Hand-over after the visit to the handling-equipment maker

The customer is a specialist maker of pick-and-place units who sells through dealers. They need a small single-acting pneumatic gripper with two angular jaws, to lift turned and moulded parts off a line. Plan for 1,500 a year.

**Work**
- Payload is 0.2 kg, held within 8 degrees of parallel in jaws that the user cuts to fit. The slides accelerate at up to 20 m/s².
- Each jaw must push with at least 35 N at its screw when parallel, at 6 bar.
- Part width varies by up to 1 mm, and the jaws must still press on the narrow ones.
- The fingertips must open to at least 35 mm, so that the gripper can drop over a part.
- A part that sits off centre can load one jaw alone with 130 N at its screw. Nothing may bend.

**Air and duty**
- Filtered air, 6 bar working and 8 bar at most, through one 4 mm tube into an M5 port. The user wants to aim the tube.
- Air closes the jaws. With the line vented they must open by themselves.
- Close within 50 ms and open within 150 ms of the valve switching, at 2 cycles a second, for 5 million cycles.

**Room and mass**
- At most 110 mm high to the fingertips, 70 mm wide and 32 mm deep in any jaw position, fitting included and tube excluded. At most 220 g.

**What it fits**
- Side bracket: two M4 screws right through, 28 mm apart, 15 mm above the base.
- End plate: an 18 mm spigot, 1 mm high, and two M4 screws at (13, -6.5) and (-13, 6.5) mm from its centre. Dealers want one stock item for both mountings.
- User's jaws: one M3 screw in each finger.

**Surroundings**
- Up to 65 °C, with oil mist, dust and fine swarf. Dirt must stay out of the moving parts.
- Dealers change seals at the bench with hand tools.

## Design

## What the jaws have to do

Lifting 0.2 kg at 20 m/s² takes 0.2 × (9.8 + 20) = 6 N. If the jaws hold by friction alone at 0.2, each must press with 15 N. The 35 N at parallel is the harder target, and it sets the mechanism.

A part 1 mm too narrow moves each jaw 0.5 mm further. At a jaw screw 33.5 mm from the pivot that is 0.9 degrees, so the stroke must run past parallel.

The strength case is one jaw alone on the work, with 130 N at its screw.

## Getting 35 N out of a slim cylinder

A 16 mm bore gives 0.6 × 201 = 121 N at 6 bar and 161 N at 8 bar. It leaves 3 mm walls in a body 22 mm thick. The return spring takes about 22 N of that at parallel, so 99 N is left for two jaws. The pivots stand 11 mm either side of centre.

| Drive from piston to finger | Push per jaw at parallel, before friction | Verdict |
|---|---|---|
| Rack on the rod, 7 mm pinion radius | 49.5 × 7 / 33.5 = 10 N | far too weak |
| Plain lever, 11 mm arm to the centreline | 49.5 × 11 / 33.5 = 16 N | 35 N needs a 23 mm bore and a body 29 mm thick |
| Two toggle links | 47 N | chosen |

The links are 14 mm long and join one pin in a central yoke to a pin in each finger's tail, 12 mm below the pivot and 2 mm outboard. At parallel each link lies 21.8 degrees off horizontal. It pushes the tail with 49.5 / tan 21.8° = 124 N sideways and 49.5 N upward. That makes (124 × 12 + 49.5 × 2) / 33.5 = 47 N at the screw. I estimate 40 N after friction.

The price is a weak start. Wide open, the links stand at 45 degrees and the jaw gives about 17 N before friction. At 8 degrees it gives 26 N, or about 23 N after friction. That still exceeds the 15 N needed.

A 7 mm stroke swings each finger 18 degrees, from 15 open to 3 past parallel. The links stop 13 degrees short of a straight line, so they cannot lock over centre and the spring can pull them back.

## One jaw alone: who takes the side thrust?

With 130 N on one jaw at the end of the stroke, its link pushes the yoke sideways with about 350 N.

If the piston guided the yoke, that force would act some 24 mm above a flange only 4.8 mm long. The couple would be 350 × 24 / 4.8 = 1,750 N on aluminium edges. Instead the yoke's 9.95 mm journal slides in a bronze bush 13.5 mm long. The pin stands 7.4 mm above the bush's mouth at full stroke. The piston floats on the yoke's rod with 0.1 mm of diametral play, so the two bores need not line up perfectly.

Friction in that bush also limits the jaw's push. Without any, one jaw could reach 214 N at 8 bar. The finger blade is 8.5 × 6.5 mm and sees 130 × 29.5 / 78 = 49 MPa just above its hub, or 81 MPa at 214 N. Both are small for steel at 30 HRC.

## Opening without air

The spring sits round the piston's collar. It has 1.1 mm wire and three active coils, and gives 13 N open and 26 N closed. Closed, its stress is 8 × 25.5 × 14.1 / (π × 1.1³) × 1.10 = 760 MPa, so the wire is shot-peened for life. The boot is moulded in the open position, so its stiffness resists closing and not opening.

## Air, seals and speed

Air enters 8.5 mm above the base, and the spring's room breathes through a vent at 24 mm, with a sintered bronze filter in its thread. Each port ends in a 0.5 mm throttle that limits the piston's speed. A stroke takes 201 × 7 = 1.4 cm³.

The port opens into a 17 mm bore, wider than the seal's lips, and a 20 degree ramp leads into the 16 mm cylinder. No lip rubs on a port edge during fitting. Notches in the end cap's rim let air under the whole piston.

A bought banjo fitting takes the 4 mm tube. Its bolt comes tightened to 1 N m with thread locker, so to aim the tube the user loosens it, turns the fitting and tightens it with fresh locker. There are no cables.

## Keeping swarf out of an open slot

The fingers leave through a slot across the top of the body. One soft boot covers it, with a sleeve for each finger. A bead inside its hem lies in a groove round the body, so no clamp is needed. Dipping on a former would also make such a boot. Injection gives a repeatable bead and wall, and the parting can be kept off the roof.

## Pieces and how they are made

At 1,500 a year, bar and plate suit the metal pieces. Only the boot needs a mould.

| Piece | Material | Process and what it asks |
|---|---|---|
| Body | aluminium 6061-T6, nickel plated | sawn from 35 × 22 bar, bored from the base in one chucking, then milled |
| Finger, 2 | 42CrMo4, 30 HRC | milled from hardened bar, holes reamed |
| Link, 2 | wear steel 450 HB | laser cut, faced to 4 mm, one eye halved |
| Yoke | 42CrMo4 | turned, fork milled, journal hardened and ground |
| Guide bush | phosphor bronze | turned, pressed in up to its flange |
| Piston, end cap | aluminium 6061-T6 | turned |
| Return spring | spring steel | coiled, ends ground, shot-peened |
| Boot | TPE | injection moulded with two slides |
| Label | PET film | die cut |

Bought: five hardened 4 mm dowels, lip seal, O-rings, two circlips, the vent's filter and the fitting with its sealing rings.

Each dowel is pressed into one piece and runs in a 4.04 mm hole of the other. The pivot and tail pins stop on blind floors, with a 2 mm hole behind for a punch.

## Building it and changing a seal

1. Press in the guide bush from the base.
2. Pin yoke, links and fingers together, and lower the group into the slot.
3. Fit spring and sealed piston from the base, and clip the piston to the rod.
4. Fit cap and circlip, then the pivot pins through the front cheek.
5. Fit the banjo and the vent's filter, pull the boot on with the jaws squeezed shut, and stick on the label.

For a seal change, the circlip comes out and an M3 screw draws the cap. Then the piston's own clip comes off, and the piston follows with its seal. Pulling up the boot gives access to the links for grease, and to the vent's filter.

## Check against the brief

- **Payload 0.2 kg within 8 degrees:** 23 N against 15 N per jaw, met at a friction of 0.2 but not shown for oily parts. Below 6 / (2 × 23) = 0.13 the user's jaws must hold the part by shape. Friction and the boot's stiffness to be tested.
- **35 N at parallel:** 47 N before friction, about 40 N after. That leaves 5 N for bending the boot, whose stiffness has yet to be worked out; if it takes more, its wall must be thinner. To be tested.
- **1 mm width variation:** met. It needs 0.9 degrees of the 3 past parallel; pin play takes about 0.4.
- **35 mm opening:** met, 40 mm.
- **130 N on one jaw:** met, 49 MPa in the blade and about 245 × 5 / 6.3 = 195 MPa in the hardened pivot pins.
- **8 bar:** met, hoop stress 0.8 × 8.5 / 2.5 = 2.7 MPa at the cap's bore, where the pressurised wall is thinnest.
- **Opens when vented:** spring force is there; to be tested with the boot on.
- **50 and 150 ms, 2 cycles a second:** estimated at 30 and 130 ms without a flow control valve; to be tested.
- **5 million cycles:** to be tested.
- **Height, width, depth:** met, 98.4 mm at full closure (105.7 mm with the fitting aimed at the base), 60 mm and 28 mm.
- **Mass:** met, an estimated 185 g.
- **Bracket, end plate, M5, 4 mm tube, M3:** met, with both mountings in one body: 4.3 mm holes 28 mm apart and 15 mm up, and M4 threads at (13, -6.5) and (-13, 6.5). The 18 H9 recess is 1.5 mm deep for the 1 mm spigot.
- **65 °C, oil and dirt:** nitrile seals chosen for it. The boot's TPE has no grade yet, and styrenic ones swell in oil, so an oil-resistant one must be named before the mould is ordered; the boot is to be tested, and so is the vent. Each opening stroke sucks air in to the spring and bush, and an open vent would let dust and fine swarf in with it. So a filter is sunk 1 mm deep in the vent's M5 thread, as a head would foul the boot's hem. Its 20 µm pores are finer than the bush's play of (10 − 9.95) / 2 = 0.025 mm a side. Finer dust still passes, so wear has to be tested with the filter in, and so have clogging and the opening time.
- **Bench service:** met, with pliers, punch, a small screwdriver for the vent's filter and an M3 screw.

Loss of air drops the part, and a moving slide throws it. Before the gripper is released to run on it, the pick-and-place unit needs a guard that keeps people out of the slides' reach and stops a flying 0.2 kg part.

Weak spots, of which the second stays open and I accept the rest:
- Bare fingers slope, and hold the payload with a twofold margin only within about 2 degrees of parallel.
- The piston's circlip stops the yoke and fingers at the end of a free stroke, with an estimated 0.8 kN at 8 bar. Clip and groove must be worked out for 5 million such blows before release, or the rod given a stronger stop. Jaws over 10 g each need a flow control valve in the line. Whether they then still close within 50 ms isn't known, so the customer must say how heavy the jaws will be.
- Only 1.35 mm of wall is left outside each side-mounting hole, and 0.95 mm at its countersinks.
- The boot's hem covers the top 1 mm of the vent.

design.py (build123d, millimetres) builds the pieces and their assembly, and ends with product, the parts list, where each made piece names the folder of its shop programs. Its other words: bodies: what moves as one, the first standing still; joins: how the copies of a body hold; joints: a tree, each at 0 in the pose drawn; flexible: thin and springy; stops: copies that meet at the end of a range; loops: pins that close a linkage; springs: their two ends; order: each copy with the way it comes from, and how far; show: about six seconds of the product at work; stands: false if it is held, hung or bolted down; mounted: what a wall, door or bench holds; along: threaded on before the wire is fixed; bends: pressed aside as the other moves; limbs: a latch, tab or flap that bends as part of its piece; yearly: how many are made in a year; spec: the ratings, loads, sizes and flows of such a product; drives: what moves each axis; tools: tool points with their payload; tolerances: datums, sizes and fits that matter, by piece.

FILE: design.py
"""Single-acting pneumatic angular gripper, 16 mm bore, 8 bar: air closes the jaws through a toggle, a spring opens them."""
import math

from build123d import *


# Ratings
MOST_BAR = 8
WORKING_BAR, PAYLOAD_KG = 6, 0.2  # for work gripped within 8 degrees of parallel, in jaws cut to fit it
GRIP_N = 130  # the most that a jaw pushes with at its screw: alone on the work, at the end of the stroke, at 8 bar

# Edges of all pieces
EDGE, LEAD_IN, BREAK = 0.5, 0.3, 0.2  # large and small chamfers, and a broken edge
RAMP = 20  # degrees, where a seal or a pressed bush goes in
ROOT_R, DRILL_POINT = 0.5, 140  # inside corners of hardened pieces, floors of blind holes

# Body
BODY_W, BODY_T, BODY_H, BAR_R = 35, 22, 63.5, 0.5
MOUNT_D, MOUNT_PITCH, MOUNT_Z, MOUNT_SINK = 4.3, 28, 15, 5.1  # for two M4 screws, ISO 273 fine
PORT_D, PORT_PITCH, PORT_Z, VENT_Z = 5, 0.8, 8.5, 24  # M5 x 0.8 pneumatic ports, ISO 16030
PORT_THREAD, PORT_DRILL = 6.8, 8  # both ports have a flat floor
THROTTLE_D = 0.5  # a fixed throttle in each floor sets the speed, so that the piston meets its stops gently
BASE_D, BASE_PITCH, BASE_THREAD, BASE_DRILL = 4, 0.7, 6, 8  # M4 threads for mounting on end
BASE_HOLES = [(13, -6.5), (-13, 6.5)]
RECESS_D = 18  # 18 H9 centring recess, wider than the cap's O-ring
RING_GROOVE_D, RING_GROOVE_W, RING_Z, RING_T = 19, 1.1, 1.5, 1  # groove for a DIN 472 18 x 1 circlip
CAP_BORE, CAP_BORE_Z = 17, 9.6  # the cap seals here and the port opens here, wider than the piston's seal
BORE_D, SHOULDER_Z, GUIDE_SEAT_D = 16, 30.5, 12
SLOT_PLAY, SLOT_Z = 0.1, 36.5

# Fingers and toggle
OPEN = 15  # degrees that each finger leans out at rest
PIVOT_X, PIVOT_Z = 11, 59
FINGER_L, FINGER_W, FINGER_T = 39, 8.5, 6.5
BLADE_OFFSET = 3.4  # the blade's middle lies outboard of the pivot
JAW_D, JAW_PITCH, JAW_SINK, JAW_FROM_TIP = 3, 0.5, 3.2, 5.5  # the hole is tapped M3 for the user's jaw, its thread
TAIL_OUT, TAIL_L = 2, 12  # the tail pin lies outboard of the pivot and below it
HUB_T, HUB_R, TAIL_R, HUB_BLEND = 12, 4, 3.5, 5  # hub and tail are thicker than the blade
LINK_L, LINK_R, LINK_T, LAP_L, LAP_T, LAP_PLAY = 14, 3.5, 4, 3.8, 2, 0.1
FORK_W, FORK_DEPTH = LINK_T + 2 * LAP_PLAY, LINK_R + 0.5  # forks of the yoke and the tails, depth from the pin
PIN_D, PIVOT_L, TAIL_PIN_L, YOKE_PIN_L = 4, 20, 10, 8  # ISO 8734 dowels
PIN_OVER, PIN_LEAD = 0.008, 0.63  # the middle of their m6 tolerance, and the length of their 15 degree ends
PRESS_D, PIVOT_SEAT_D = PIN_D - 0.015, PIN_D - 0.01  # reamed seats that grip a dowel: P7 in steel, N7 in aluminium
SLIP_D, RUN_D = PIN_D + 0.02, PIN_D + 0.04  # reamed holes that pilot a dowel, and that run on it
KNOCK_OUT_D = 2  # for a punch behind each blind seat
STROKE = 7

# Cylinder
CAP_D, CAP_T, CAP_FLANGE_D, CAP_FLANGE_H = CAP_BORE - 0.06, 5.2, RECESS_D - 0.1, 0.5  # 0.3 of end play between circlip and ramp
CAP_GROOVE_D, CAP_GROOVE_W, CAP_GROOVE_Z = 14.6, 2, 2.4  # groove for a 14 x 1.5 O-ring
PULLER_D, PULLER_PITCH, PULLER_THREAD, PULLER_DRILL = 3, 0.5, 3, 3.8  # a blind M3 thread draws the cap for a seal change
STOP_OD, STOP_ID, STOP_H, NOTCH_W, NOTCH_H = 14.4, 12, 2.3, 3, 1.5  # the cap's notched rim that the piston rests on
PISTON_D, PISTON_H, LAND, COLLAR_D = BORE_D - 0.2, 6, 0.9, 12.4
SEAL_ID, SEAL_H, SEAL_GROOVE_W = 10, 2.55, 3  # groove for a 16 x 10 x 2.55 pneumatic lip seal
LIP_T, LIP_H, LIP_PRESS = 0.7, 1.3, 0.25  # the lips are squeezed 14%
GUIDE_D, GUIDE_PRESS, GUIDE_FLANGE_D, GUIDE_FLANGE_T = 10, 0.03, 15.6, 0.8  # bronze guide bush, H7/s6 in the body
ROD_D, ROD_END = 6, 2  # the rod has its circlip's shaft size
HEAD_D, HEAD_OVER, FLAT_DOWN = GUIDE_D - 0.05, 4, 3  # the head's top above the yoke pin, its flats below it
PISTON_BORE, PISTON_MOUTH = ROD_D + 0.1, 30  # the piston floats on the rod; degrees of lead-in for the rod's O-ring
ROD_GROOVE_D, ROD_GROOVE_W, ROD_GROOVE_DOWN = 4.5, 1.4, 3.8  # groove for a 4.5 x 1 O-ring
CLIP_GROOVE_D, CLIP_GROOVE_W, CLIP_T = 5.7, 0.8, 0.7  # groove for a DIN 471 6 x 0.7 circlip
SPRING_WIRE, SPRING_OD, SPRING_COILS, SPRING_FREE = 1.1, 15.2, 3, 22.3  # 13 N open, 26 N closed; ends ground, shot-peened
CAP_O_RING, ROD_O_RING = (14, 1.5), (4.5, 1)  # bore and cord
CAP_RING, ROD_RING = (-2.2, -4.1, 2, 3), (1.3, 2.7, 1.2, 0.6)  # circlips: width, lug, eye and gap

# Boot and label
BOOT_WALL, HEM_Z, ROOF_Z = 1.2, 25.5, 65
SKIRT_STRETCH, CUFF_STRETCH = 0.2, 0.1  # a side
BOOT_CORNER, BOOT_EDGE, SLEEVE_CORNER, SLEEVE_BLEND = 2.4, 2.2, 2.5, 7
SLEEVE_L, SLEEVE_ROOT = 17.5, -10  # along the finger, from its pivot
SLEEVE_FLARE_IN, SLEEVE_FLARE_SIDE = 8, 6  # degrees
SLEEVE_FOLD_X = 7  # where the roof ends and a sleeve's bending begins
BEAD_Z, BEAD_W, BEAD_DEPTH, BEAD_CORNER = 29, 2, 0.6, 1  # a bead inside the hem lies in a groove round the body
LABEL_W, LABEL_H, LABEL_R, LABEL_T, LABEL_Z = 22, 18, 1.5, 0.1, 0.5

# Banjo fitting, M5 for 4 mm tube; lengths along the socket count from the bolt's axis
BANJO_W, BANJO_BALL = 9, 12.6
GASKET_D, GASKET_T = 9, 1.2
HEX_AF, HEX_H, HEX_TURN = 7, 2.4, 15
TUBE_D, SOCKET_D, SOCKET_L, SOCKET_BEAD = 4, 8.6, 12, 10.3
BUSH_D, BUSH_L = 7.6, 13.6
BUTTON_D, BUTTON_T, BUTTON_L, BUTTON_R = 7.2, 1.8, 15.8, 0.7
BANJO_BORE, BANJO_ROOM, BANJO_LIP = 5.1, 6.8, 1.5
BOLT_THREAD, BOLT_WAIST, BOLT_BORE, PASSAGE_D = 5.5, 4.2, 2.5, 2
TUBE_SEAT, TUBE_STOP, SOCKET_BORE, SOCKET_FLOOR, TUBE_CORD = TUBE_D + 0.1, 4.6, 7, 6, 1.5
GRAB_Z, GRAB_T, GRAB_RISE, GRAB_TEETH = 7.6, 0.2, 0.7, 6
BUSH_BORE, BUSH_STEP, BUTTON_PLAY = 5.5, 10.5, 0.04

# Vent filter, M5 without a head, sunk clear of the boot's hem
FILTER_L, FILTER_SINK, FILTER_SLOT_W, FILTER_SLOT_H = 5, 1, 0.8, 1

# Places that follow from the sizes
SLOT_W = HUB_T + SLOT_PLAY
BLADE_IN, BLADE_OUT = BLADE_OFFSET - FINGER_W / 2, BLADE_OFFSET + FINGER_W / 2
TAIL_ARM, TAIL_LEAN = math.hypot(TAIL_OUT, TAIL_L), math.radians(OPEN) - math.atan2(TAIL_OUT, TAIL_L)
TAIL_X = PIVOT_X - TAIL_ARM * math.sin(TAIL_LEAN)
TAIL_Z = PIVOT_Z - TAIL_ARM * math.cos(TAIL_LEAN)
LINK_RISE = math.degrees(math.acos(TAIL_X / LINK_L))
YOKE_PIN_Z = TAIL_Z - LINK_L * math.sin(math.radians(LINK_RISE))
CAP_Z = RING_Z + RING_T
PISTON_Z = CAP_Z + CAP_T + STOP_H
FLANGE_H = SEAL_GROOVE_W + 2 * LAND
YOKE_Z = PISTON_Z + PISTON_H
YOKE_EYE = YOKE_PIN_Z - YOKE_Z
HEAD_H, ROD_L = YOKE_EYE + HEAD_OVER, PISTON_H + ROD_END
GUIDE_UP, GUIDE_DOWN = SLOT_Z - SHOULDER_Z, SHOULDER_Z - YOKE_Z - STROKE
SPRING_Z = PISTON_Z + FLANGE_H
SPRING_FITTED = SHOULDER_Z - GUIDE_FLANGE_T - SPRING_Z
BANJO_X = -BODY_W / 2 - GASKET_T - BANJO_W / 2
BOLT_L = BANJO_W + 2 * GASKET_T + BOLT_THREAD

# The toggle at the end of the stroke: each jaw stands 3 degrees past parallel, each link 13 degrees short of a straight line
CLOSED_DROP = PIVOT_Z - YOKE_PIN_Z - STROKE
CLOSED_SPAN = math.hypot(PIVOT_X, CLOSED_DROP)
CLOSED_LEAN = math.atan2(PIVOT_X, CLOSED_DROP) - math.acos((CLOSED_SPAN ** 2 + TAIL_ARM ** 2 - LINK_L ** 2) / (2 * CLOSED_SPAN * TAIL_ARM))
SWING = math.degrees(TAIL_LEAN - CLOSED_LEAN)
LINK_SWING = LINK_RISE - math.degrees(math.acos((PIVOT_X - TAIL_ARM * math.sin(CLOSED_LEAN)) / LINK_L))

ON_BASE = (Align.CENTER, Align.CENTER, Align.MIN)


def point_length(d):
    """Length of a drill's point."""
    return d / 2 / math.tan(math.radians(DRILL_POINT / 2))


def ramp_length(step, angle=RAMP):
    """Length of a lead-in that changes the radius by step."""
    return step / math.tan(math.radians(angle))


def thrust(bar):
    """Newtons on the piston."""
    return round(bar / 10 * math.pi * BORE_D ** 2 / 4)


def turned(outline):
    """A solid of revolution about Z from (radius, z) corners."""
    with BuildPart(mode=Mode.PRIVATE) as solid:
        with BuildSketch(Plane.XZ):
            Polygon(*outline, align=None)
        revolve(axis=Axis.Z)
    return solid.part


def tapped_hole(d, pitch, thread, drilled, flat=False):
    """A blind tapped hole with its countersink and its drill point or flat floor, from z = 0 down."""
    core = d - pitch
    return turned([(0, 0), (d / 2 + BREAK, 0), (d / 2, -BREAK), (d / 2, -thread), (core / 2, -thread),
                   (core / 2, -drilled), (0, -drilled - (0 if flat else point_length(core)))])


def through_hole(d, length, sink):
    """A hole along Z about the origin, with a lead-in at both mouths."""
    r, half = d / 2, length / 2
    return turned([(0, -half), (r + sink, -half), (r, sink - half), (r, half - sink), (r + sink, half), (0, half)])


def blind_seat(d, length, pin):
    """A dowel's seat along Z about the origin, entered from +Z: its floor stops the dowel in the middle."""
    r, half, floor = d / 2, length / 2, -pin / 2
    return turned([(0, -half), (KNOCK_OUT_D / 2, -half), (KNOCK_OUT_D / 2, floor), (r, floor), (r, half - LEAD_IN), (r + LEAD_IN, half), (0, half)])


def bar_section():
    """The body from above."""
    with BuildSketch(mode=Mode.PRIVATE) as outline:
        RectangleRounded(BODY_W, BODY_T, BAR_R)
    return outline.sketch


def waist_outline(less=0):
    """The floor of the boot's groove, from above."""
    with BuildSketch(mode=Mode.PRIVATE) as outline:
        RectangleRounded(BODY_W - 2 * (BEAD_DEPTH + less), BODY_T - 2 * (BEAD_DEPTH + less), BEAD_CORNER - less)
    return outline.sketch


def bore_outline():
    """(radius, z) from the circlip groove inward. Each seal passes groove and port with room to spare, and is squeezed only by a ramp."""
    mouth, cap, bore, seat = RECESS_D / 2 + BREAK, CAP_BORE / 2, BORE_D / 2, GUIDE_SEAT_D / 2
    start = RING_Z + RING_GROOVE_W
    return [(mouth, start), (cap, start + ramp_length(mouth - cap)), (cap, CAP_BORE_Z), (bore, CAP_BORE_Z + ramp_length(cap - bore)),
            (bore, SHOULDER_Z), (seat + LEAD_IN, SHOULDER_Z), (seat, SHOULDER_Z + LEAD_IN), (seat, SLOT_Z + 1)]


def make_body():
    with BuildPart() as body:
        with BuildSketch():
            add(bar_section())
        extrude(amount=BODY_H)
        chamfer(body.edges().group_by(Axis.Z)[-1], LEAD_IN)
        # Recess, circlip groove, cap's bore, cylinder and the guide bush's seat on one axis
        recess, groove = RECESS_D / 2, RING_GROOVE_D / 2
        add(turned([(0, 0), (recess + LEAD_IN, 0), (recess, LEAD_IN), (recess, RING_Z), (groove, RING_Z), (groove, RING_Z + RING_GROOVE_W),
                    *bore_outline(), (0, SLOT_Z + 1)]), mode=Mode.SUBTRACT)
        # Finger slot with its lead-in
        with BuildSketch(Plane.YZ):
            with Locations((0, SLOT_Z)):
                Rectangle(SLOT_W, BODY_H - SLOT_Z, align=(Align.CENTER, Align.MIN))
            with Locations((0, BODY_H)):
                RegularPolygon(SLOT_W / 2 + EDGE, 4)
        extrude(amount=BODY_W, both=True, mode=Mode.SUBTRACT)
        # Groove for the boot's bead
        with BuildSketch(Plane.XY.offset(BEAD_Z)):
            Rectangle(BODY_W, BODY_T)
            add(waist_outline(), mode=Mode.SUBTRACT)
        extrude(amount=BEAD_W / 2, both=True, mode=Mode.SUBTRACT)
        # Mounting holes
        with Locations(*[Location((side * MOUNT_PITCH / 2, 0, MOUNT_Z), (90, 0, 0)) for side in (1, -1)]):
            add(through_hole(MOUNT_D, BODY_T, (MOUNT_SINK - MOUNT_D) / 2), mode=Mode.SUBTRACT)
        # Pivot pins slip through the front cheek, and are pressed only into the back one
        with Locations(*[Location((side * PIVOT_X, 0, PIVOT_Z), (90, 0, 0)) for side in (1, -1)]):
            add(blind_seat(PIVOT_SEAT_D, BODY_T, PIVOT_L), mode=Mode.SUBTRACT)
            Cylinder(SLIP_D / 2, BODY_T / 2, align=ON_BASE, mode=Mode.SUBTRACT)
        # Air port under the piston, vent above it, each with its throttle
        with Locations(*[Location((-BODY_W / 2, 0, z), (0, -90, 0)) for z in (PORT_Z, VENT_Z)]):
            add(tapped_hole(PORT_D, PORT_PITCH, PORT_THREAD, PORT_DRILL, flat=True), mode=Mode.SUBTRACT)
            Cylinder(THROTTLE_D / 2, BODY_W / 2, align=(Align.CENTER, Align.CENTER, Align.MAX), mode=Mode.SUBTRACT)
        with Locations(*[Location((x, y, 0), (180, 0, 0)) for x, y in BASE_HOLES]):
            add(tapped_hole(BASE_D, BASE_PITCH, BASE_THREAD, BASE_DRILL), mode=Mode.SUBTRACT)
    return body.part


def hub_outline():
    """The finger's hub and tail from the side: pivot at the origin, tip up, outboard to the right."""
    tail = Vector(TAIL_OUT, -TAIL_L)
    along, spread = tail.normalized(), math.degrees(math.acos((HUB_R - TAIL_R) / TAIL_ARM))
    outer, inner = (along.rotate(Axis.Z, side * spread) for side in (1, -1))
    with BuildSketch(mode=Mode.PRIVATE) as outline:
        with BuildLine():
            Line(outer * HUB_R, tail + outer * TAIL_R)
            ThreePointArc(tail + outer * TAIL_R, tail + along * TAIL_R, tail + inner * TAIL_R)
            Line(tail + inner * TAIL_R, inner * HUB_R)
            ThreePointArc(inner * HUB_R, along * -HUB_R, outer * HUB_R)
        make_face()
    return outline.sketch


def finger_outline():
    """Hub, tail and blade; the blade's heel runs in toward the tail, clear of the boot's skirt."""
    with BuildSketch(mode=Mode.PRIVATE) as outline:
        add(hub_outline())
        Polygon((BLADE_IN, -TAIL_L), (BLADE_OUT, 0), (BLADE_OUT, FINGER_L), (BLADE_IN, FINGER_L), align=None)
        fillet(outline.vertices().filter_by_position(Axis.Y, -TAIL_L / 2, HUB_R).filter_by(lambda corner: corner.X > -HUB_R / 2), HUB_BLEND)
    return outline.sketch


def make_finger():
    with BuildPart() as finger:
        with BuildSketch(Plane.XZ):
            add(finger_outline())
        extrude(amount=FINGER_T / 2, both=True)
        with BuildSketch(Plane.XZ):
            add(hub_outline())
        extrude(amount=HUB_T / 2, both=True)
        with Locations(Plane.XZ):
            add(through_hole(RUN_D, HUB_T, EDGE), mode=Mode.SUBTRACT)
            with Locations((TAIL_OUT, -TAIL_L)):
                add(blind_seat(PRESS_D, HUB_T, TAIL_PIN_L), mode=Mode.SUBTRACT)
        # Fork for the link, with a round root
        with BuildSketch(Plane.YZ), Locations((0, -TAIL_L)):
            SlotCenterToCenter(2 * FORK_DEPTH, FORK_W, rotation=90)
        extrude(amount=FINGER_W, both=True, mode=Mode.SUBTRACT)
        with Locations(Location((BLADE_IN, 0, FINGER_L - JAW_FROM_TIP), (0, -90, 0))):
            CounterSinkHole(JAW_D / 2, JAW_SINK / 2, counter_sink_angle=90)
    return finger.part


def link_outline():
    with BuildSketch(mode=Mode.PRIVATE) as outline:
        with Locations((LINK_L / 2, 0)):
            SlotCenterToCenter(LINK_L, 2 * LINK_R)
    return outline.sketch


def make_link():
    """Lies flat, its yoke eye at the origin. That eye is halved, so that both links share one pin and one plane."""
    with BuildPart() as link:
        with BuildSketch():
            add(link_outline())
        extrude(amount=LINK_T)
        with Locations((0, 0, LAP_T)):
            Box(2 * LAP_L, 2 * LINK_L, LINK_T, align=ON_BASE, mode=Mode.SUBTRACT)
        with Locations((0, 0, LAP_T), (LINK_L, 0, LINK_T)):
            CounterSinkHole(RUN_D / 2, RUN_D / 2 + BREAK, counter_sink_angle=90)
    return link.part


def yoke_outline():
    """(radius, z) from the rod's end to the top of the head; z = 0 is the shoulder that the piston pushes on."""
    rod, head, clip, seal = ROD_D / 2, HEAD_D / 2, -PISTON_H - CLIP_GROOVE_W, -ROD_GROOVE_DOWN
    return [(0, -ROD_L), (rod - LEAD_IN, -ROD_L), (rod, LEAD_IN - ROD_L),
            (rod, clip), (CLIP_GROOVE_D / 2, clip), (CLIP_GROOVE_D / 2, -PISTON_H), (rod, -PISTON_H),
            (rod, seal), (ROD_GROOVE_D / 2, seal), (ROD_GROOVE_D / 2, seal + ROD_GROOVE_W), (rod, seal + ROD_GROOVE_W),
            (rod, 0), (head - EDGE, 0), (head, EDGE), (head, HEAD_H - LEAD_IN), (head - LEAD_IN, HEAD_H), (0, HEAD_H)]


def make_yoke():
    with BuildPart() as yoke:
        add(turned(yoke_outline()))
        fillet(yoke.edges().filter_by_position(Axis.Z, 0, 0).filter_by(GeomType.CIRCLE).sort_by(SortBy.RADIUS)[0], ROOT_R)
        # Fork for both links, with its lead-in
        with BuildSketch(Plane.YZ):
            with Locations((0, YOKE_EYE - FORK_DEPTH)):
                RectangleRounded(FORK_W, HEAD_H, ROOT_R, align=(Align.CENTER, Align.MIN))
            with Locations((0, HEAD_H)):
                RegularPolygon(FORK_W / 2 + LEAD_IN, 4)
            # Two flats, with which the yoke pin is pressed flush
            with Locations(*[(side * (YOKE_PIN_L + FORK_W) / 2, YOKE_EYE - FLAT_DOWN) for side in (1, -1)]):
                RectangleRounded(FORK_W, HEAD_H, ROOT_R, align=(Align.CENTER, Align.MIN))
        extrude(amount=HEAD_D, both=True, mode=Mode.SUBTRACT)
        with Locations(Location((0, 0, YOKE_EYE), (90, 0, 0))):
            add(through_hole(PRESS_D, YOKE_PIN_L, LEAD_IN), mode=Mode.SUBTRACT)
    return yoke.part


def make_guide():
    """The yoke's bearing; z = 0 lies on the bore's shoulder. The spring sits on its flange, and its nose stops the piston."""
    bore, seat, flange, nose = GUIDE_D / 2, (GUIDE_SEAT_D + GUIDE_PRESS) / 2, GUIDE_FLANGE_D / 2, COLLAR_D / 2
    with BuildPart() as guide:
        add(turned([(bore + BREAK, -GUIDE_DOWN), (nose - BREAK, -GUIDE_DOWN), (nose, BREAK - GUIDE_DOWN), (nose, -GUIDE_FLANGE_T),
                    (flange, -GUIDE_FLANGE_T), (flange, -LEAD_IN), (flange - LEAD_IN, 0), (seat, 0), (seat, GUIDE_UP - ramp_length(BREAK)),
                    (seat - BREAK, GUIDE_UP), (bore + EDGE, GUIDE_UP), (bore, GUIDE_UP - EDGE), (bore, BREAK - GUIDE_DOWN)]))
    return guide.part


def make_piston():
    """The collar centres the spring, and meets the guide bush when the jaws close on nothing."""
    rim, collar, bore = PISTON_D / 2, COLLAR_D / 2, PISTON_BORE / 2
    with BuildPart() as piston:
        add(turned([(bore, 0), (rim - BREAK, 0), (rim, BREAK), (rim, LAND), (SEAL_ID / 2, LAND), (SEAL_ID / 2, FLANGE_H - LAND),
                    (rim, FLANGE_H - LAND), (rim, FLANGE_H - BREAK), (rim - BREAK, FLANGE_H), (collar, FLANGE_H),
                    (collar, PISTON_H - BREAK), (collar - BREAK, PISTON_H), (bore + EDGE, PISTON_H), (bore, PISTON_H - ramp_length(EDGE, PISTON_MOUTH))]))
    return piston.part


def make_cap():
    """Its flange bears on the circlip, and its cone stops on the body's ramp."""
    rim, flange, groove, groove_top = CAP_D / 2, CAP_FLANGE_D / 2, CAP_GROOVE_D / 2, CAP_GROOVE_Z + CAP_GROOVE_W
    with BuildPart() as cap:
        add(turned([(0, 0), (flange - BREAK, 0), (flange, BREAK), (flange, CAP_FLANGE_H), (rim, CAP_FLANGE_H + ramp_length(flange - rim)),
                    (rim, CAP_GROOVE_Z), (groove, CAP_GROOVE_Z), (groove, groove_top), (rim, groove_top),
                    (rim, CAP_T - BREAK), (rim - BREAK, CAP_T), (STOP_OD / 2, CAP_T),
                    (STOP_OD / 2, CAP_T + STOP_H - LEAD_IN), (STOP_OD / 2 - LEAD_IN, CAP_T + STOP_H), (0, CAP_T + STOP_H)]))
        with Locations(Rot(180, 0, 0)):
            add(tapped_hole(PULLER_D, PULLER_PITCH, PULLER_THREAD, PULLER_DRILL), mode=Mode.SUBTRACT)
        # Room for the rod's end, and notches that let the air under the whole piston
        with Locations((0, 0, CAP_T)):
            Cylinder(STOP_ID / 2, STOP_H, align=ON_BASE, mode=Mode.SUBTRACT)
        with Locations((0, 0, CAP_T + STOP_H - NOTCH_H)):
            Box(CAP_D, NOTCH_W, NOTCH_H, align=ON_BASE, mode=Mode.SUBTRACT)
    return cap.part


def make_spring():
    with BuildPart() as spring:
        Cylinder(SPRING_OD / 2, SPRING_FITTED, align=ON_BASE)
        Cylinder(SPRING_OD / 2 - SPRING_WIRE, SPRING_FITTED, align=ON_BASE, mode=Mode.SUBTRACT)
    return spring.part


def finger_place(side):
    """A finger's own frame in the product: side is 1 on the right, -1 on the left."""
    return Rot(0, 0, 90 - 90 * side) * Pos(PIVOT_X, 0, PIVOT_Z) * Rot(0, OPEN, 0)


def grip_point(side):
    """Where a finger's inner face meets the axis of its jaw screw."""
    return (finger_place(side) * Pos(BLADE_IN, 0, FINGER_L - JAW_FROM_TIP)).position


def cuff_point(side):
    """The middle of a finger where its sleeve grips it."""
    return (finger_place(side) * Pos(BLADE_OFFSET, 0, SLEEVE_L - BOOT_WALL)).position


def boot_form():
    """The boot's outside as one solid: a skirt round the body, and a flared sleeve blended in for each finger."""
    skin, cuff = BOOT_WALL - SKIRT_STRETCH, BOOT_WALL - CUFF_STRETCH
    inner, outer, half = BLADE_IN - cuff, BLADE_OUT + cuff, FINGER_T / 2 + cuff
    length = SLEEVE_L - SLEEVE_ROOT
    flare_in, flare_side = (length * math.tan(math.radians(a)) for a in (SLEEVE_FLARE_IN, SLEEVE_FLARE_SIDE))
    with BuildPart(mode=Mode.PRIVATE) as sleeve:
        with BuildSketch(Plane.XZ):
            Polygon((inner - flare_in, SLEEVE_ROOT), (outer, SLEEVE_ROOT), (outer, SLEEVE_L), (inner, SLEEVE_L), align=None)
        extrude(amount=BODY_T, both=True)
        with BuildSketch(Plane.YZ), Locations((0, SLEEVE_ROOT)):
            Trapezoid(2 * (half + flare_side), length, 90 - SLEEVE_FLARE_SIDE, align=(Align.CENTER, Align.MIN))
        extrude(amount=BODY_W, both=True, mode=Mode.INTERSECT)
        fillet(sleeve.edges().sort_by(SortBy.LENGTH)[-4:], SLEEVE_CORNER)
    with BuildPart(mode=Mode.PRIVATE) as form:
        with BuildSketch(Plane.XY.offset(HEM_Z)):
            RectangleRounded(BODY_W + 2 * skin, BODY_T + 2 * skin, BOOT_CORNER)
        extrude(amount=ROOF_Z - HEM_Z)
        fillet(form.edges().group_by(Axis.Z)[-1], BOOT_EDGE)
        skirt = form.part
        sleeves = [finger_place(side) * sleeve.part for side in (1, -1)]
        add(sleeves)
        fillet(new_edges(skirt, *sleeves, combined=form.part), SLEEVE_BLEND)
    return form.part


def boot_bead():
    with BuildPart(mode=Mode.PRIVATE) as bead:
        with BuildSketch(Plane.XY.offset(BEAD_Z)):
            RectangleRounded(BODY_W + BOOT_WALL, BODY_T + BOOT_WALL, BOOT_CORNER - LEAD_IN)
            add(waist_outline(SKIRT_STRETCH), mode=Mode.SUBTRACT)
        extrude(amount=BEAD_W / 2 - SKIRT_STRETCH, both=True)
        chamfer(bead.faces().sort_by(Axis.Z)[0].inner_wires()[0].edges(), EDGE)
    return bead.part


def boot_skin():
    """The form hollowed to an even wall, open at the hem and both cuffs."""
    with BuildPart(mode=Mode.PRIVATE) as skin:
        add(boot_form())
        flats = skin.faces().filter_by(GeomType.PLANE).sort_by(Axis.Z)
        hem, cuffs = flats[0], flats[-2:]
        offset(amount=-BOOT_WALL, openings=[hem, *cuffs])
    return skin.part


def make_boot():
    # Such boots are dipped in PVC plastisol; this one is injected in a polished mould, with no seam on its roof
    with BuildPart() as boot:
        add(boot_skin())
        add(boot_bead())
    return boot.part


def make_label():
    with BuildPart() as label:
        with BuildSketch():
            RectangleRounded(LABEL_W, LABEL_H, LABEL_R)
        extrude(amount=LABEL_T)
    return label.part


# Bought parts


def make_dowel(length):
    r = (PIN_D + PIN_OVER) / 2
    end = r - PIN_LEAD * math.tan(math.radians(15))
    with BuildPart() as dowel:
        add(turned([(0, 0), (end, 0), (r, PIN_LEAD), (r, length - PIN_LEAD), (end, length), (0, length)]))
    return dowel.part


def make_o_ring(bore, cord):
    # Drawn round; cap and rod squeeze theirs by 20%
    with BuildPart() as ring:
        Torus((bore + cord) / 2, cord / 2)
    return ring.part


def make_lip_seal():
    """U-section at its free size, lips toward the base."""
    inner, outer = SEAL_ID / 2, BORE_D / 2
    with BuildPart() as seal:
        add(turned([(inner - LIP_PRESS, 0), (inner + LIP_T, 0), (inner + LIP_H, LIP_H), (outer - LIP_H, LIP_H), (outer - LIP_T, 0),
                    (outer + LIP_PRESS, 0), (outer + LIP_PRESS, LEAD_IN), (outer - BREAK, SEAL_H), (inner, SEAL_H)]))
    return seal.part


def make_circlip(groove_d, thickness, width, lug, eye, gap):
    """A circlip as it sits in its groove. width and lug reach outward on a shaft, inward (negative) in a bore."""
    seat, taper, on_shaft = groove_d / 2, width / 4, width > 0
    eye_x = gap / 2 + 0.4 * abs(lug)
    eye_y = math.sqrt((seat + lug / 2) ** 2 - eye_x ** 2)
    with BuildPart() as clip:
        with BuildSketch():
            Circle(seat)
            with Locations((0, -taper)):
                Circle(seat + width - taper, mode=Mode.ADD if on_shaft else Mode.SUBTRACT)
            with Locations((eye_x, eye_y), (-eye_x, eye_y)):
                Circle(abs(lug) / 2)
                Circle(eye / 2, mode=Mode.SUBTRACT)
            Circle(seat, mode=Mode.SUBTRACT if on_shaft else Mode.INTERSECT)
            Rectangle(gap, groove_d, align=(Align.CENTER, Align.MIN), mode=Mode.SUBTRACT)
        extrude(amount=thickness)
    return clip.part


def make_banjo():
    """A ball with five flats; the bolt passes along X, the tube's socket lies along Z."""
    socket, bore = SOCKET_D / 2, SOCKET_BORE / 2
    with BuildPart() as banjo:
        Sphere(BANJO_BALL / 2, rotation=(0, 0, 45))
        with Locations((0, 0, -BANJO_W / 2)):
            Box(BANJO_W, BANJO_W, BANJO_BALL, align=ON_BASE, mode=Mode.INTERSECT)
        add(turned([(0, 0), (socket, 0), (socket, SOCKET_BEAD - LEAD_IN), (socket - LEAD_IN, SOCKET_BEAD), (socket, SOCKET_BEAD + LEAD_IN),
                    (socket, SOCKET_L - LEAD_IN), (socket - LEAD_IN, SOCKET_L), (0, SOCKET_L)]))
        Cylinder(BANJO_BORE / 2, BANJO_W, rotation=(0, 90, 0), mode=Mode.SUBTRACT)
        Cylinder(BANJO_ROOM / 2, BANJO_W - 2 * BANJO_LIP, rotation=(0, 90, 0), mode=Mode.SUBTRACT)
        add(turned([(0, 0), (BOLT_BORE / 2, 0), (BOLT_BORE / 2, TUBE_STOP), (TUBE_SEAT / 2, TUBE_STOP), (TUBE_SEAT / 2, SOCKET_FLOOR),
                    (bore, SOCKET_FLOOR), (bore, SOCKET_L), (0, SOCKET_L)]), mode=Mode.SUBTRACT)
    return banjo.part


def make_grab_ring():
    """A toothed cone that bites the tube."""
    rim, knee, tooth = SOCKET_BORE / 2, BUSH_BORE / 2, TUBE_D - TUBE_SEAT / 2
    with BuildPart() as ring:
        add(turned([(rim, GRAB_RISE), (rim, GRAB_RISE + GRAB_T), (knee, GRAB_RISE + GRAB_T), (tooth, GRAB_T), (tooth, 0), (knee, GRAB_RISE)]))
        with PolarLocations(TUBE_D / 2, GRAB_TEETH):
            Box(2 * GRAB_RISE, LEAD_IN, TUBE_D, mode=Mode.SUBTRACT)
    return ring.part


def make_bush():
    start, bore = GRAB_Z + GRAB_RISE + GRAB_T, BUSH_BORE / 2
    with BuildPart() as bush:
        add(turned([(bore + LEAD_IN, start), (SOCKET_BORE / 2, start), (SOCKET_BORE / 2, SOCKET_L), (BUSH_D / 2, SOCKET_L),
                    (BUSH_D / 2, BUSH_L - BREAK), (BUSH_D / 2 - BREAK, BUSH_L), (bore, BUSH_L), (bore, BUSH_STEP), (bore + LEAD_IN, BUSH_STEP)]))
    return bush.part


def make_button():
    """Its barb is caught behind the bush's step; pushed in, its nose spreads the grab ring."""
    start, stem, bore = GRAB_Z + GRAB_RISE + GRAB_T, (BUSH_BORE - BUTTON_PLAY) / 2, TUBE_SEAT / 2
    with BuildPart() as button:
        add(turned([(bore, start), (bore + LEAD_IN, start), (stem + LEAD_IN, BUSH_STEP - EDGE), (stem + LEAD_IN, BUSH_STEP), (stem, BUSH_STEP),
                    (stem, BUTTON_L - BUTTON_T), (BUTTON_D / 2, BUTTON_L - BUTTON_T), (BUTTON_D / 2, BUTTON_L), (bore + BREAK, BUTTON_L),
                    (bore, BUTTON_L - BREAK)]))
        fillet(button.edges().group_by(Axis.Z)[-1].sort_by(SortBy.LENGTH)[-1], BUTTON_R)
    return button.part


def make_bolt():
    """Hollow banjo bolt: origin under the head, shank toward -Z."""
    shank, waist, middle, room = PORT_D / 2, BOLT_WAIST / 2, -GASKET_T - BANJO_W / 2, BANJO_W / 2 - BANJO_LIP
    with BuildPart() as bolt:
        with BuildSketch():
            RegularPolygon(HEX_AF / 2, 6, major_radius=False)
        extrude(amount=HEX_H)
        crown = HEX_AF / 2 - BREAK / 2
        add(turned([(0, 0), (crown + HEX_H * math.sqrt(3), 0), (crown, HEX_H), (0, HEX_H)]), mode=Mode.INTERSECT)
        add(turned([(0, 0), (shank, 0), (shank, middle + room), (waist, middle + room - LEAD_IN), (waist, middle - room + LEAD_IN),
                    (shank, middle - room), (shank, EDGE - BOLT_L), (shank - EDGE, -BOLT_L), (BOLT_BORE / 2, -BOLT_L),
                    (BOLT_BORE / 2, middle + room / 2), (0, middle + room / 2 + point_length(BOLT_BORE))]))
        with Locations((0, 0, middle)):
            Cylinder(PASSAGE_D / 2, PORT_D, rotation=(90, 0, 0), mode=Mode.SUBTRACT)
    return bolt.part


def make_gasket():
    with BuildPart() as gasket:
        Cylinder(GASKET_D / 2, GASKET_T, align=ON_BASE)
        Cylinder(PORT_D / 2, GASKET_T, align=ON_BASE, mode=Mode.SUBTRACT)
    return gasket.part


def make_filter():
    """Headless vent filter: origin in its slotted outer face, thread toward -Z."""
    r = PORT_D / 2
    with BuildPart() as plug:
        add(turned([(0, -FILTER_L), (r - BREAK, -FILTER_L), (r, BREAK - FILTER_L), (r, -BREAK), (r - BREAK, 0), (0, 0)]))
        Box(PORT_D, FILTER_SLOT_W, FILTER_SLOT_H, align=(Align.CENTER, Align.CENTER, Align.MAX), mode=Mode.SUBTRACT)
    return plug.part


def across(x, z, length):
    """Places a dowel along Y, centred in the body."""
    return Pos(x, length / 2, z) * Rot(90, 0, 0)


if __name__ == "__main__":
    finger, link, gasket = make_finger(), make_link(), make_gasket()
    pivot_pin, tail_pin = make_dowel(PIVOT_L), make_dowel(TAIL_PIN_L)
    link_place = Pos(0, LAP_T + LAP_PLAY / 2, YOKE_PIN_Z) * Rot(90, 0, 0) * Rot(0, 0, LINK_RISE)
    socket = Pos(BANJO_X, 0, PORT_Z) * Rot(90, 0, 0)
    port = Pos(-BODY_W / 2, 0, PORT_Z) * Rot(0, -90, 0)
    assembly = Compound(children=[
        Location() * make_body(),  # Body-1
        *[finger_place(side) * finger for side in (1, -1)],  # Finger
        *[Rot(0, 0, turn) * link_place * link for turn in (0, 180)],  # Link
        Pos(0, 0, YOKE_Z) * make_yoke(),  # Yoke-1
        Pos(0, 0, SHOULDER_Z) * make_guide(),  # Guide bush-1
        Pos(0, 0, PISTON_Z) * make_piston(),  # Piston-1
        Pos(0, 0, SPRING_Z) * make_spring(),  # Return spring-1
        Pos(0, 0, CAP_Z) * make_cap(),  # End cap-1
        Location() * make_boot(),  # Boot-1
        Pos(0, -BODY_T / 2, LABEL_Z + LABEL_H / 2) * Rot(90, 0, 0) * make_label(),  # Label-1
        *[across(side * PIVOT_X, PIVOT_Z, PIVOT_L) * pivot_pin for side in (1, -1)],  # Pivot pin
        *[across(side * TAIL_X, TAIL_Z, TAIL_PIN_L) * tail_pin for side in (1, -1)],  # Tail pin
        across(0, YOKE_PIN_Z, YOKE_PIN_L) * make_dowel(YOKE_PIN_L),  # Yoke pin-1
        Pos(0, 0, SPRING_Z - LAND - SEAL_H) * make_lip_seal(),  # Piston seal-1
        Pos(0, 0, YOKE_Z - ROD_GROOVE_DOWN + ROD_GROOVE_W / 2) * make_o_ring(*ROD_O_RING),  # Rod O-ring-1
        Pos(0, 0, PISTON_Z - CLIP_T) * make_circlip(CLIP_GROOVE_D, CLIP_T, *ROD_RING),  # Piston clip-1
        Pos(0, 0, CAP_Z + CAP_GROOVE_Z + CAP_GROOVE_W / 2) * make_o_ring(*CAP_O_RING),  # Cap O-ring-1
        Pos(0, 0, RING_Z) * make_circlip(RING_GROOVE_D, RING_T, *CAP_RING),  # Cap circlip-1
        socket * make_banjo(),  # Banjo-1
        socket * Pos(0, 0, SOCKET_FLOOR + TUBE_CORD / 2) * make_o_ring(TUBE_D, TUBE_CORD),  # Tube O-ring-1
        socket * Pos(0, 0, GRAB_Z) * make_grab_ring(),  # Grab ring-1
        socket * make_bush(),  # Socket bush-1
        socket * make_button(),  # Release button-1
        *[port * Pos(0, 0, z) * gasket for z in (0, GASKET_T + BANJO_W)],  # Sealing ring
        port * Pos(0, 0, BANJO_W + 2 * GASKET_T) * Rot(0, 0, HEX_TURN) * make_bolt(),  # Banjo bolt-1
        Pos(FILTER_SINK - BODY_W / 2, 0, VENT_Z) * Rot(0, -90, 0) * make_filter(),  # Vent filter-1
    ])

FITTING = "banjo push-in fitting M5 for 4 mm tube"
DOWEL_STEEL = {"material": "bearing steel 100Cr6", "finish": "steel"}
product = {
    "name": "Single-acting pneumatic angular gripper",
    "yearly": 1500,
    "pieces": {
        "Body": {"folder": "body", "material": "aluminium 6061-T6", "finish": "#c9b9a3 nickel"},
        "Finger": {"folder": "finger", "material": "alloy steel 42CrMo4", "finish": "#3c2816 steel"},  # 30 HRC as sold, and browned
        "Link": {"folder": "link", "material": "wear steel 450 HB", "finish": "blackened steel"},
        "Yoke": {"folder": "yoke", "material": "alloy steel 42CrMo4", "finish": "steel"},
        "Guide bush": {"folder": "guide", "material": "phosphor bronze", "finish": "bronze"},
        "Piston": {"folder": "piston", "material": "aluminium 6061-T6", "finish": "aluminium"},
        "Return spring": {"folder": "spring", "material": "spring steel", "finish": "blackened steel"},
        "End cap": {"folder": "cap", "material": "aluminium 6061-T6", "finish": "aluminium"},
        "Boot": {"folder": "boot", "material": "TPE", "finish": "#161214 plastic"},
        "Label": {"folder": "label", "material": "PET", "finish": "#a4a8ac plastic"},
        "Pivot pin": {"bought": "hardened and ground dowel pin ISO 8734 4 x 20", **DOWEL_STEEL},
        "Tail pin": {"bought": "hardened and ground dowel pin ISO 8734 4 x 10", **DOWEL_STEEL},
        "Yoke pin": {"bought": "hardened and ground dowel pin ISO 8734 4 x 8", **DOWEL_STEEL},
        "Piston seal": {"bought": "pneumatic piston lip seal 16 x 10 x 2.55", "material": "rubber NBR", "finish": "black rubber"},
        "Rod O-ring": {"bought": "ORING 4.5x1", "material": "rubber NBR"},
        "Piston clip": {"bought": "circlip DIN 471 6 x 0.7", "material": "spring steel", "finish": "blackened steel", "flexible": True},
        "Cap O-ring": {"bought": "ORING 14x1.5", "material": "rubber NBR"},
        "Cap circlip": {"bought": "circlip DIN 472 18 x 1", "material": "spring steel", "finish": "blackened steel", "flexible": True},
        "Banjo": {"bought": FITTING, "material": "brass CW617N", "finish": "#c9b9a3 nickel"},
        "Tube O-ring": {"bought": FITTING, "material": "rubber FKM", "finish": "black rubber"},
        "Grab ring": {"bought": FITTING, "material": "stainless spring steel 301", "finish": "stainless steel"},
        "Socket bush": {"bought": FITTING, "material": "brass C360", "finish": "brass"},
        "Release button": {"bought": FITTING, "material": "acetal (POM)", "finish": "black plastic"},
        "Sealing ring": {"bought": "polyamide sealing ring M5, 5 x 9 x 1.2", "material": "PA6", "finish": "#a9aba6 plastic"},
        "Banjo bolt": {"bought": "hollow banjo bolt M5", "material": "brass C360", "finish": "#c9b9a3 nickel",
                       "threads": [{"male": True, "d": PORT_D, "pitch": PORT_PITCH, "from": [0, 0, BOLT_THREAD + GASKET_T - BOLT_L], "to": [0, 0, -BOLT_L]}]},
        "Vent filter": {"bought": "headless slotted filter screw M5 x 5, 20 micron", "material": "sintered bronze", "finish": "bronze",
                        "threads": [{"male": True, "d": PORT_D, "pitch": PORT_PITCH, "from": [0, 0, 0], "to": [0, 0, -FILTER_L]}]},
    },
    "bodies": {
        "frame": ["Body-1"],
        # The piston floats on the rod, 0.1 across and 0.1 along; both go as one
        "piston": ["Piston-1", "Yoke-1", "Yoke pin-1", "Piston seal-1", "Rod O-ring-1", "Piston clip-1"],
        "right link": ["Link-1"],
        "left link": ["Link-2"],
        "right finger": ["Finger-1", "Tail pin-1"],
        "left finger": ["Finger-2", "Tail pin-2"],
    },
    "joins": [
        ["Pivot pin-1", "Body-1", "press"], ["Pivot pin-2", "Body-1", "press"], ["Guide bush-1", "Body-1", "press"],
        ["Tail pin-1", "Finger-1", "press"], ["Tail pin-2", "Finger-2", "press"], ["Yoke pin-1", "Yoke-1", "press"],
        ["Piston clip-1", "Yoke-1", "snap"], ["Cap circlip-1", "Body-1", "snap"], ["Boot-1", "Body-1", "snap"],
        ["Label-1", "Body-1", "glue"],
    ],
    "joints": [
        {"name": "stroke", "type": "slide", "on": "frame", "moves": "piston", "at": [0, 0, PISTON_Z], "axis": [0, 0, 1], "range": [0, STROKE]},
        {"name": "right jaw", "type": "hinge", "on": "frame", "moves": "right finger", "at": [PIVOT_X, 0, PIVOT_Z], "axis": [0, -1, 0], "range": [0, SWING]},
        {"name": "left jaw", "type": "hinge", "on": "frame", "moves": "left finger", "at": [-PIVOT_X, 0, PIVOT_Z], "axis": [0, 1, 0], "range": [0, SWING]},
        {"name": "right toggle", "type": "hinge", "on": "piston", "moves": "right link", "at": [0, 0, YOKE_PIN_Z], "axis": [0, 1, 0], "range": [0, LINK_SWING]},
        {"name": "left toggle", "type": "hinge", "on": "piston", "moves": "left link", "at": [0, 0, YOKE_PIN_Z], "axis": [0, -1, 0], "range": [0, LINK_SWING]},
    ],
    "loops": [
        {"between": ["right link", "right finger"], "at": [TAIL_X, 0, TAIL_Z], "axis": [0, 1, 0]},
        {"between": ["left link", "left finger"], "at": [-TAIL_X, 0, TAIL_Z], "axis": [0, 1, 0]},
        *[{"between": [f"{hand} sleeve", f"{hand} finger"], "type": "slot", "at": list(cuff_point(side)), "axis": [0, 1, 0],
           "along": list(Plane(finger_place(side)).z_dir)} for hand, side in (("right", 1), ("left", -1))],
    ],
    "stops": [
        {"joint": "stroke", "at": 0, "between": ["Piston-1", "End cap-1"]},
        {"joint": "stroke", "at": STROKE, "between": ["Piston-1", "Guide bush-1"]},
    ],
    "springs": [{"copy": "Return spring-1", "from": ["piston", [0, 0, SPRING_Z]], "to": ["frame", [0, 0, SPRING_Z + SPRING_FITTED]]}],
    "bends": [["Boot-1", "Finger-1"], ["Boot-1", "Finger-2"]],
    "limbs": [
        {"name": "right sleeve", "of": "Boot-1", "box": [[SLEEVE_FOLD_X, -BODY_T, ROOF_Z + BREAK], [BODY_W, BODY_T, 2 * BODY_H]],
         "at": [PIVOT_X, 0, PIVOT_Z], "axis": [0, -1, 0], "range": [0, SWING]},
        {"name": "left sleeve", "of": "Boot-1", "box": [[-BODY_W, -BODY_T, ROOF_Z + BREAK], [-SLEEVE_FOLD_X, BODY_T, 2 * BODY_H]],
         "at": [-PIVOT_X, 0, PIVOT_Z], "axis": [0, 1, 0], "range": [0, SWING]},
    ],
    # Supply: filtered air, 2.5 to 8 bar, from the machine's normally closed 3/2 valve through 4 mm tube; 1.4 cm3 a stroke.
    # It passes socket, hollow bolt, the port's throttle and the cap's notches to the piston; the spring's room breathes through the vent's throttle and filter.
    # At 6 bar the jaws close in 30 ms and open in 130 ms. User's jaws of over 10 g each need a flow control valve in the line as well.
    # Venting the line, as an emergency stop does, opens the jaws. There are no electrics.
    # At 6 bar, after spring and friction, each jaw pushes at its screw with 14 N wide open, 23 N at 8 degrees and 40 N parallel:
    # 12 to 20 times the payload's weight from 8 degrees on. Bare fingers slope, and hold it only within 2 degrees of parallel.
    "drives": [{"joint": "stroke", "by": ["Body-1", "Piston-1"], "rated": thrust(WORKING_BAR), "peak": thrust(MOST_BAR), "speed": 250}],
    "tools": [{"on": f"Finger-{n}", "at": list(grip_point(side)), "payload_kg": PAYLOAD_KG} for n, side in ((1, 1), (2, -1))],
    "order": [
        {"put": ["Body-1"]},
        {"put": ["Guide bush-1"], "from": [0, 0, -1], "travel": 40},  # pressed up to its flange
        {"group": "toggle", "steps": [  # its eyes are greased; in service they are reached through the slot, with the boot pulled up
            {"put": ["Yoke-1"]},
            {"put": ["Rod O-ring-1"], "from": [0, 0, -1], "travel": 15},  # stretched on
            {"put": ["Link-1"], "from": [0, 0, 1], "travel": 12},
            {"put": ["Link-2"], "from": [-TAIL_X, 0, TAIL_Z - YOKE_PIN_Z], "travel": 14},
            {"put": ["Yoke pin-1"], "from": [0, -1, 0], "travel": 12},  # pressed flush with the flats, on an anvil
            {"put": ["Finger-1"], "from": [0, 0, 1], "travel": 12},
            {"put": ["Tail pin-1"], "from": [0, -1, 0], "travel": 14},  # each is pressed down to its seat's floor
            {"put": ["Finger-2"], "from": [0, 0, 1], "travel": 12},
            {"put": ["Tail pin-2"], "from": [0, 1, 0], "travel": 14},
        ]},
        {"put": ["@toggle"], "from": [0, 0, 1], "travel": 60},  # lowered by both blades, the yoke hanging plumb into its bush
        # One arm holds the yoke down, until the laps' shoulders meet and the links stop in the bush's mouth; the other fits the piston.
        {"put": ["Return spring-1"], "from": [0, 0, -1], "travel": 32},
        {"group": "sealed piston", "steps": [{"put": ["Piston-1"]}, {"put": ["Piston seal-1"], "from": [0, 0, -1], "travel": 8}]},
        {"put": ["@sealed piston"], "from": [0, 0, -1], "travel": 27},
        {"put": ["Piston clip-1"], "from": [0, 0, -1], "travel": 14},
        {"group": "sealed cap", "steps": [{"put": ["End cap-1"]}, {"put": ["Cap O-ring-1"], "from": [0, 0, -1], "travel": 6}]},
        {"put": ["@sealed cap"], "from": [0, 0, -1], "travel": 14},
        {"put": ["Cap circlip-1"], "from": [0, 0, -1], "travel": 8},
        # The spring now holds the yoke at rest and the links in the bush's mouth, so a finger can only swing on its tail pin.
        # One arm holds its blade; the other slips the pin through front cheek and finger, and only then presses it down to its floor.
        {"put": ["Pivot pin-1"], "from": [0, -1, 0], "travel": 25},
        {"put": ["Pivot pin-2"], "from": [0, -1, 0], "travel": 25},
        {"group": "fitting", "steps": [
            {"put": ["Banjo bolt-1"]},
            {"put": ["Sealing ring-2"], "from": [1, 0, 0], "travel": 20},
            {"put": ["Banjo-1", "Tube O-ring-1", "Grab ring-1", "Socket bush-1", "Release button-1"], "from": [1, 0, 0], "travel": 20},
            {"put": ["Sealing ring-1"], "from": [1, 0, 0], "travel": 10},
        ]},
        {"put": ["@fitting"], "from": [-1, 0, 0], "travel": 12},  # the bolt is screwed in with thread locker, to 1 N m
        {"put": ["Vent filter-1"], "from": [-1, 0, 0], "travel": 10},  # screwed in dry, as locker would clog it; the boot's hem keeps it in
        {"put": ["Boot-1"], "from": [0, 0, 1], "travel": 75},  # pulled on with the jaws squeezed shut
        {"put": ["Label-1"], "from": [0, -1, 0], "travel": 10},
    ],
    "show": [
        {"move": {"stroke": STROKE}, "seconds": 1.5}, {"move": {"stroke": STROKE}, "seconds": 0.8}, {"move": {"stroke": 0}, "seconds": 1.5},
        {"move": {"stroke": STROKE}, "seconds": 0.5}, {"move": {"stroke": 0}, "seconds": 0.5},
        {"move": {"stroke": STROKE}, "seconds": 0.5}, {"move": {"stroke": 0}, "seconds": 0.7},
    ],
    # The yoke pin's seat, reamed P7, is gauged in both cheeks once the journal is hardened, so that it still grips
    "tolerances": {"Yoke": {"features": [{"at": [0, side * (FORK_W + YOKE_PIN_L) / 4, YOKE_EYE], "d": PRESS_D, "size": [-0.01, 0.01]}
                                         for side in (1, -1)]}},
    "mounted": ["Body-1"],
    "stands": False,
    "spec": {
        "grams": 185,
        "mates": [["Body-1", f"holes {MOUNT_PITCH}"], ["Body-1", "M5"], ["Body-1", "M4"], ["Finger-1", "M3"], ["Finger-2", "M3"]],
        "work": [{"drive": "stroke", "by": "fluid", "out": jaw, "travel": round(SWING), "newtons": 450, "rated": thrust(WORKING_BAR)}
                 for jaw in ("right jaw", "left jaw")],  # N mm, the least that a jaw gives, wide open
        "loads": [{"in": "Body-1", "bar": MOST_BAR},
                  *[{"on": f"Finger-{n}", "newtons": GRIP_N, "way": [side, 0, 0], "at": list(grip_point(side))} for n, side in ((1, 1), (2, -1))]],
        "flows": [{"of": "air", "bar": MOST_BAR, "in": [BANJO_X, -TUBE_STOP, PORT_Z], "out": [-STOP_ID / 2 + 1, 0, PISTON_Z - STOP_H / 2], "bore": THROTTLE_D},
                  {"of": "air", "bar": 0, "in": [-BORE_D / 2 - LAND, 0, VENT_Z], "out": [PORT_DRILL - LAND - BODY_W / 2, 0, VENT_Z], "bore": THROTTLE_D}],  # up to the filter, whose pores aren't drawn
    },
}
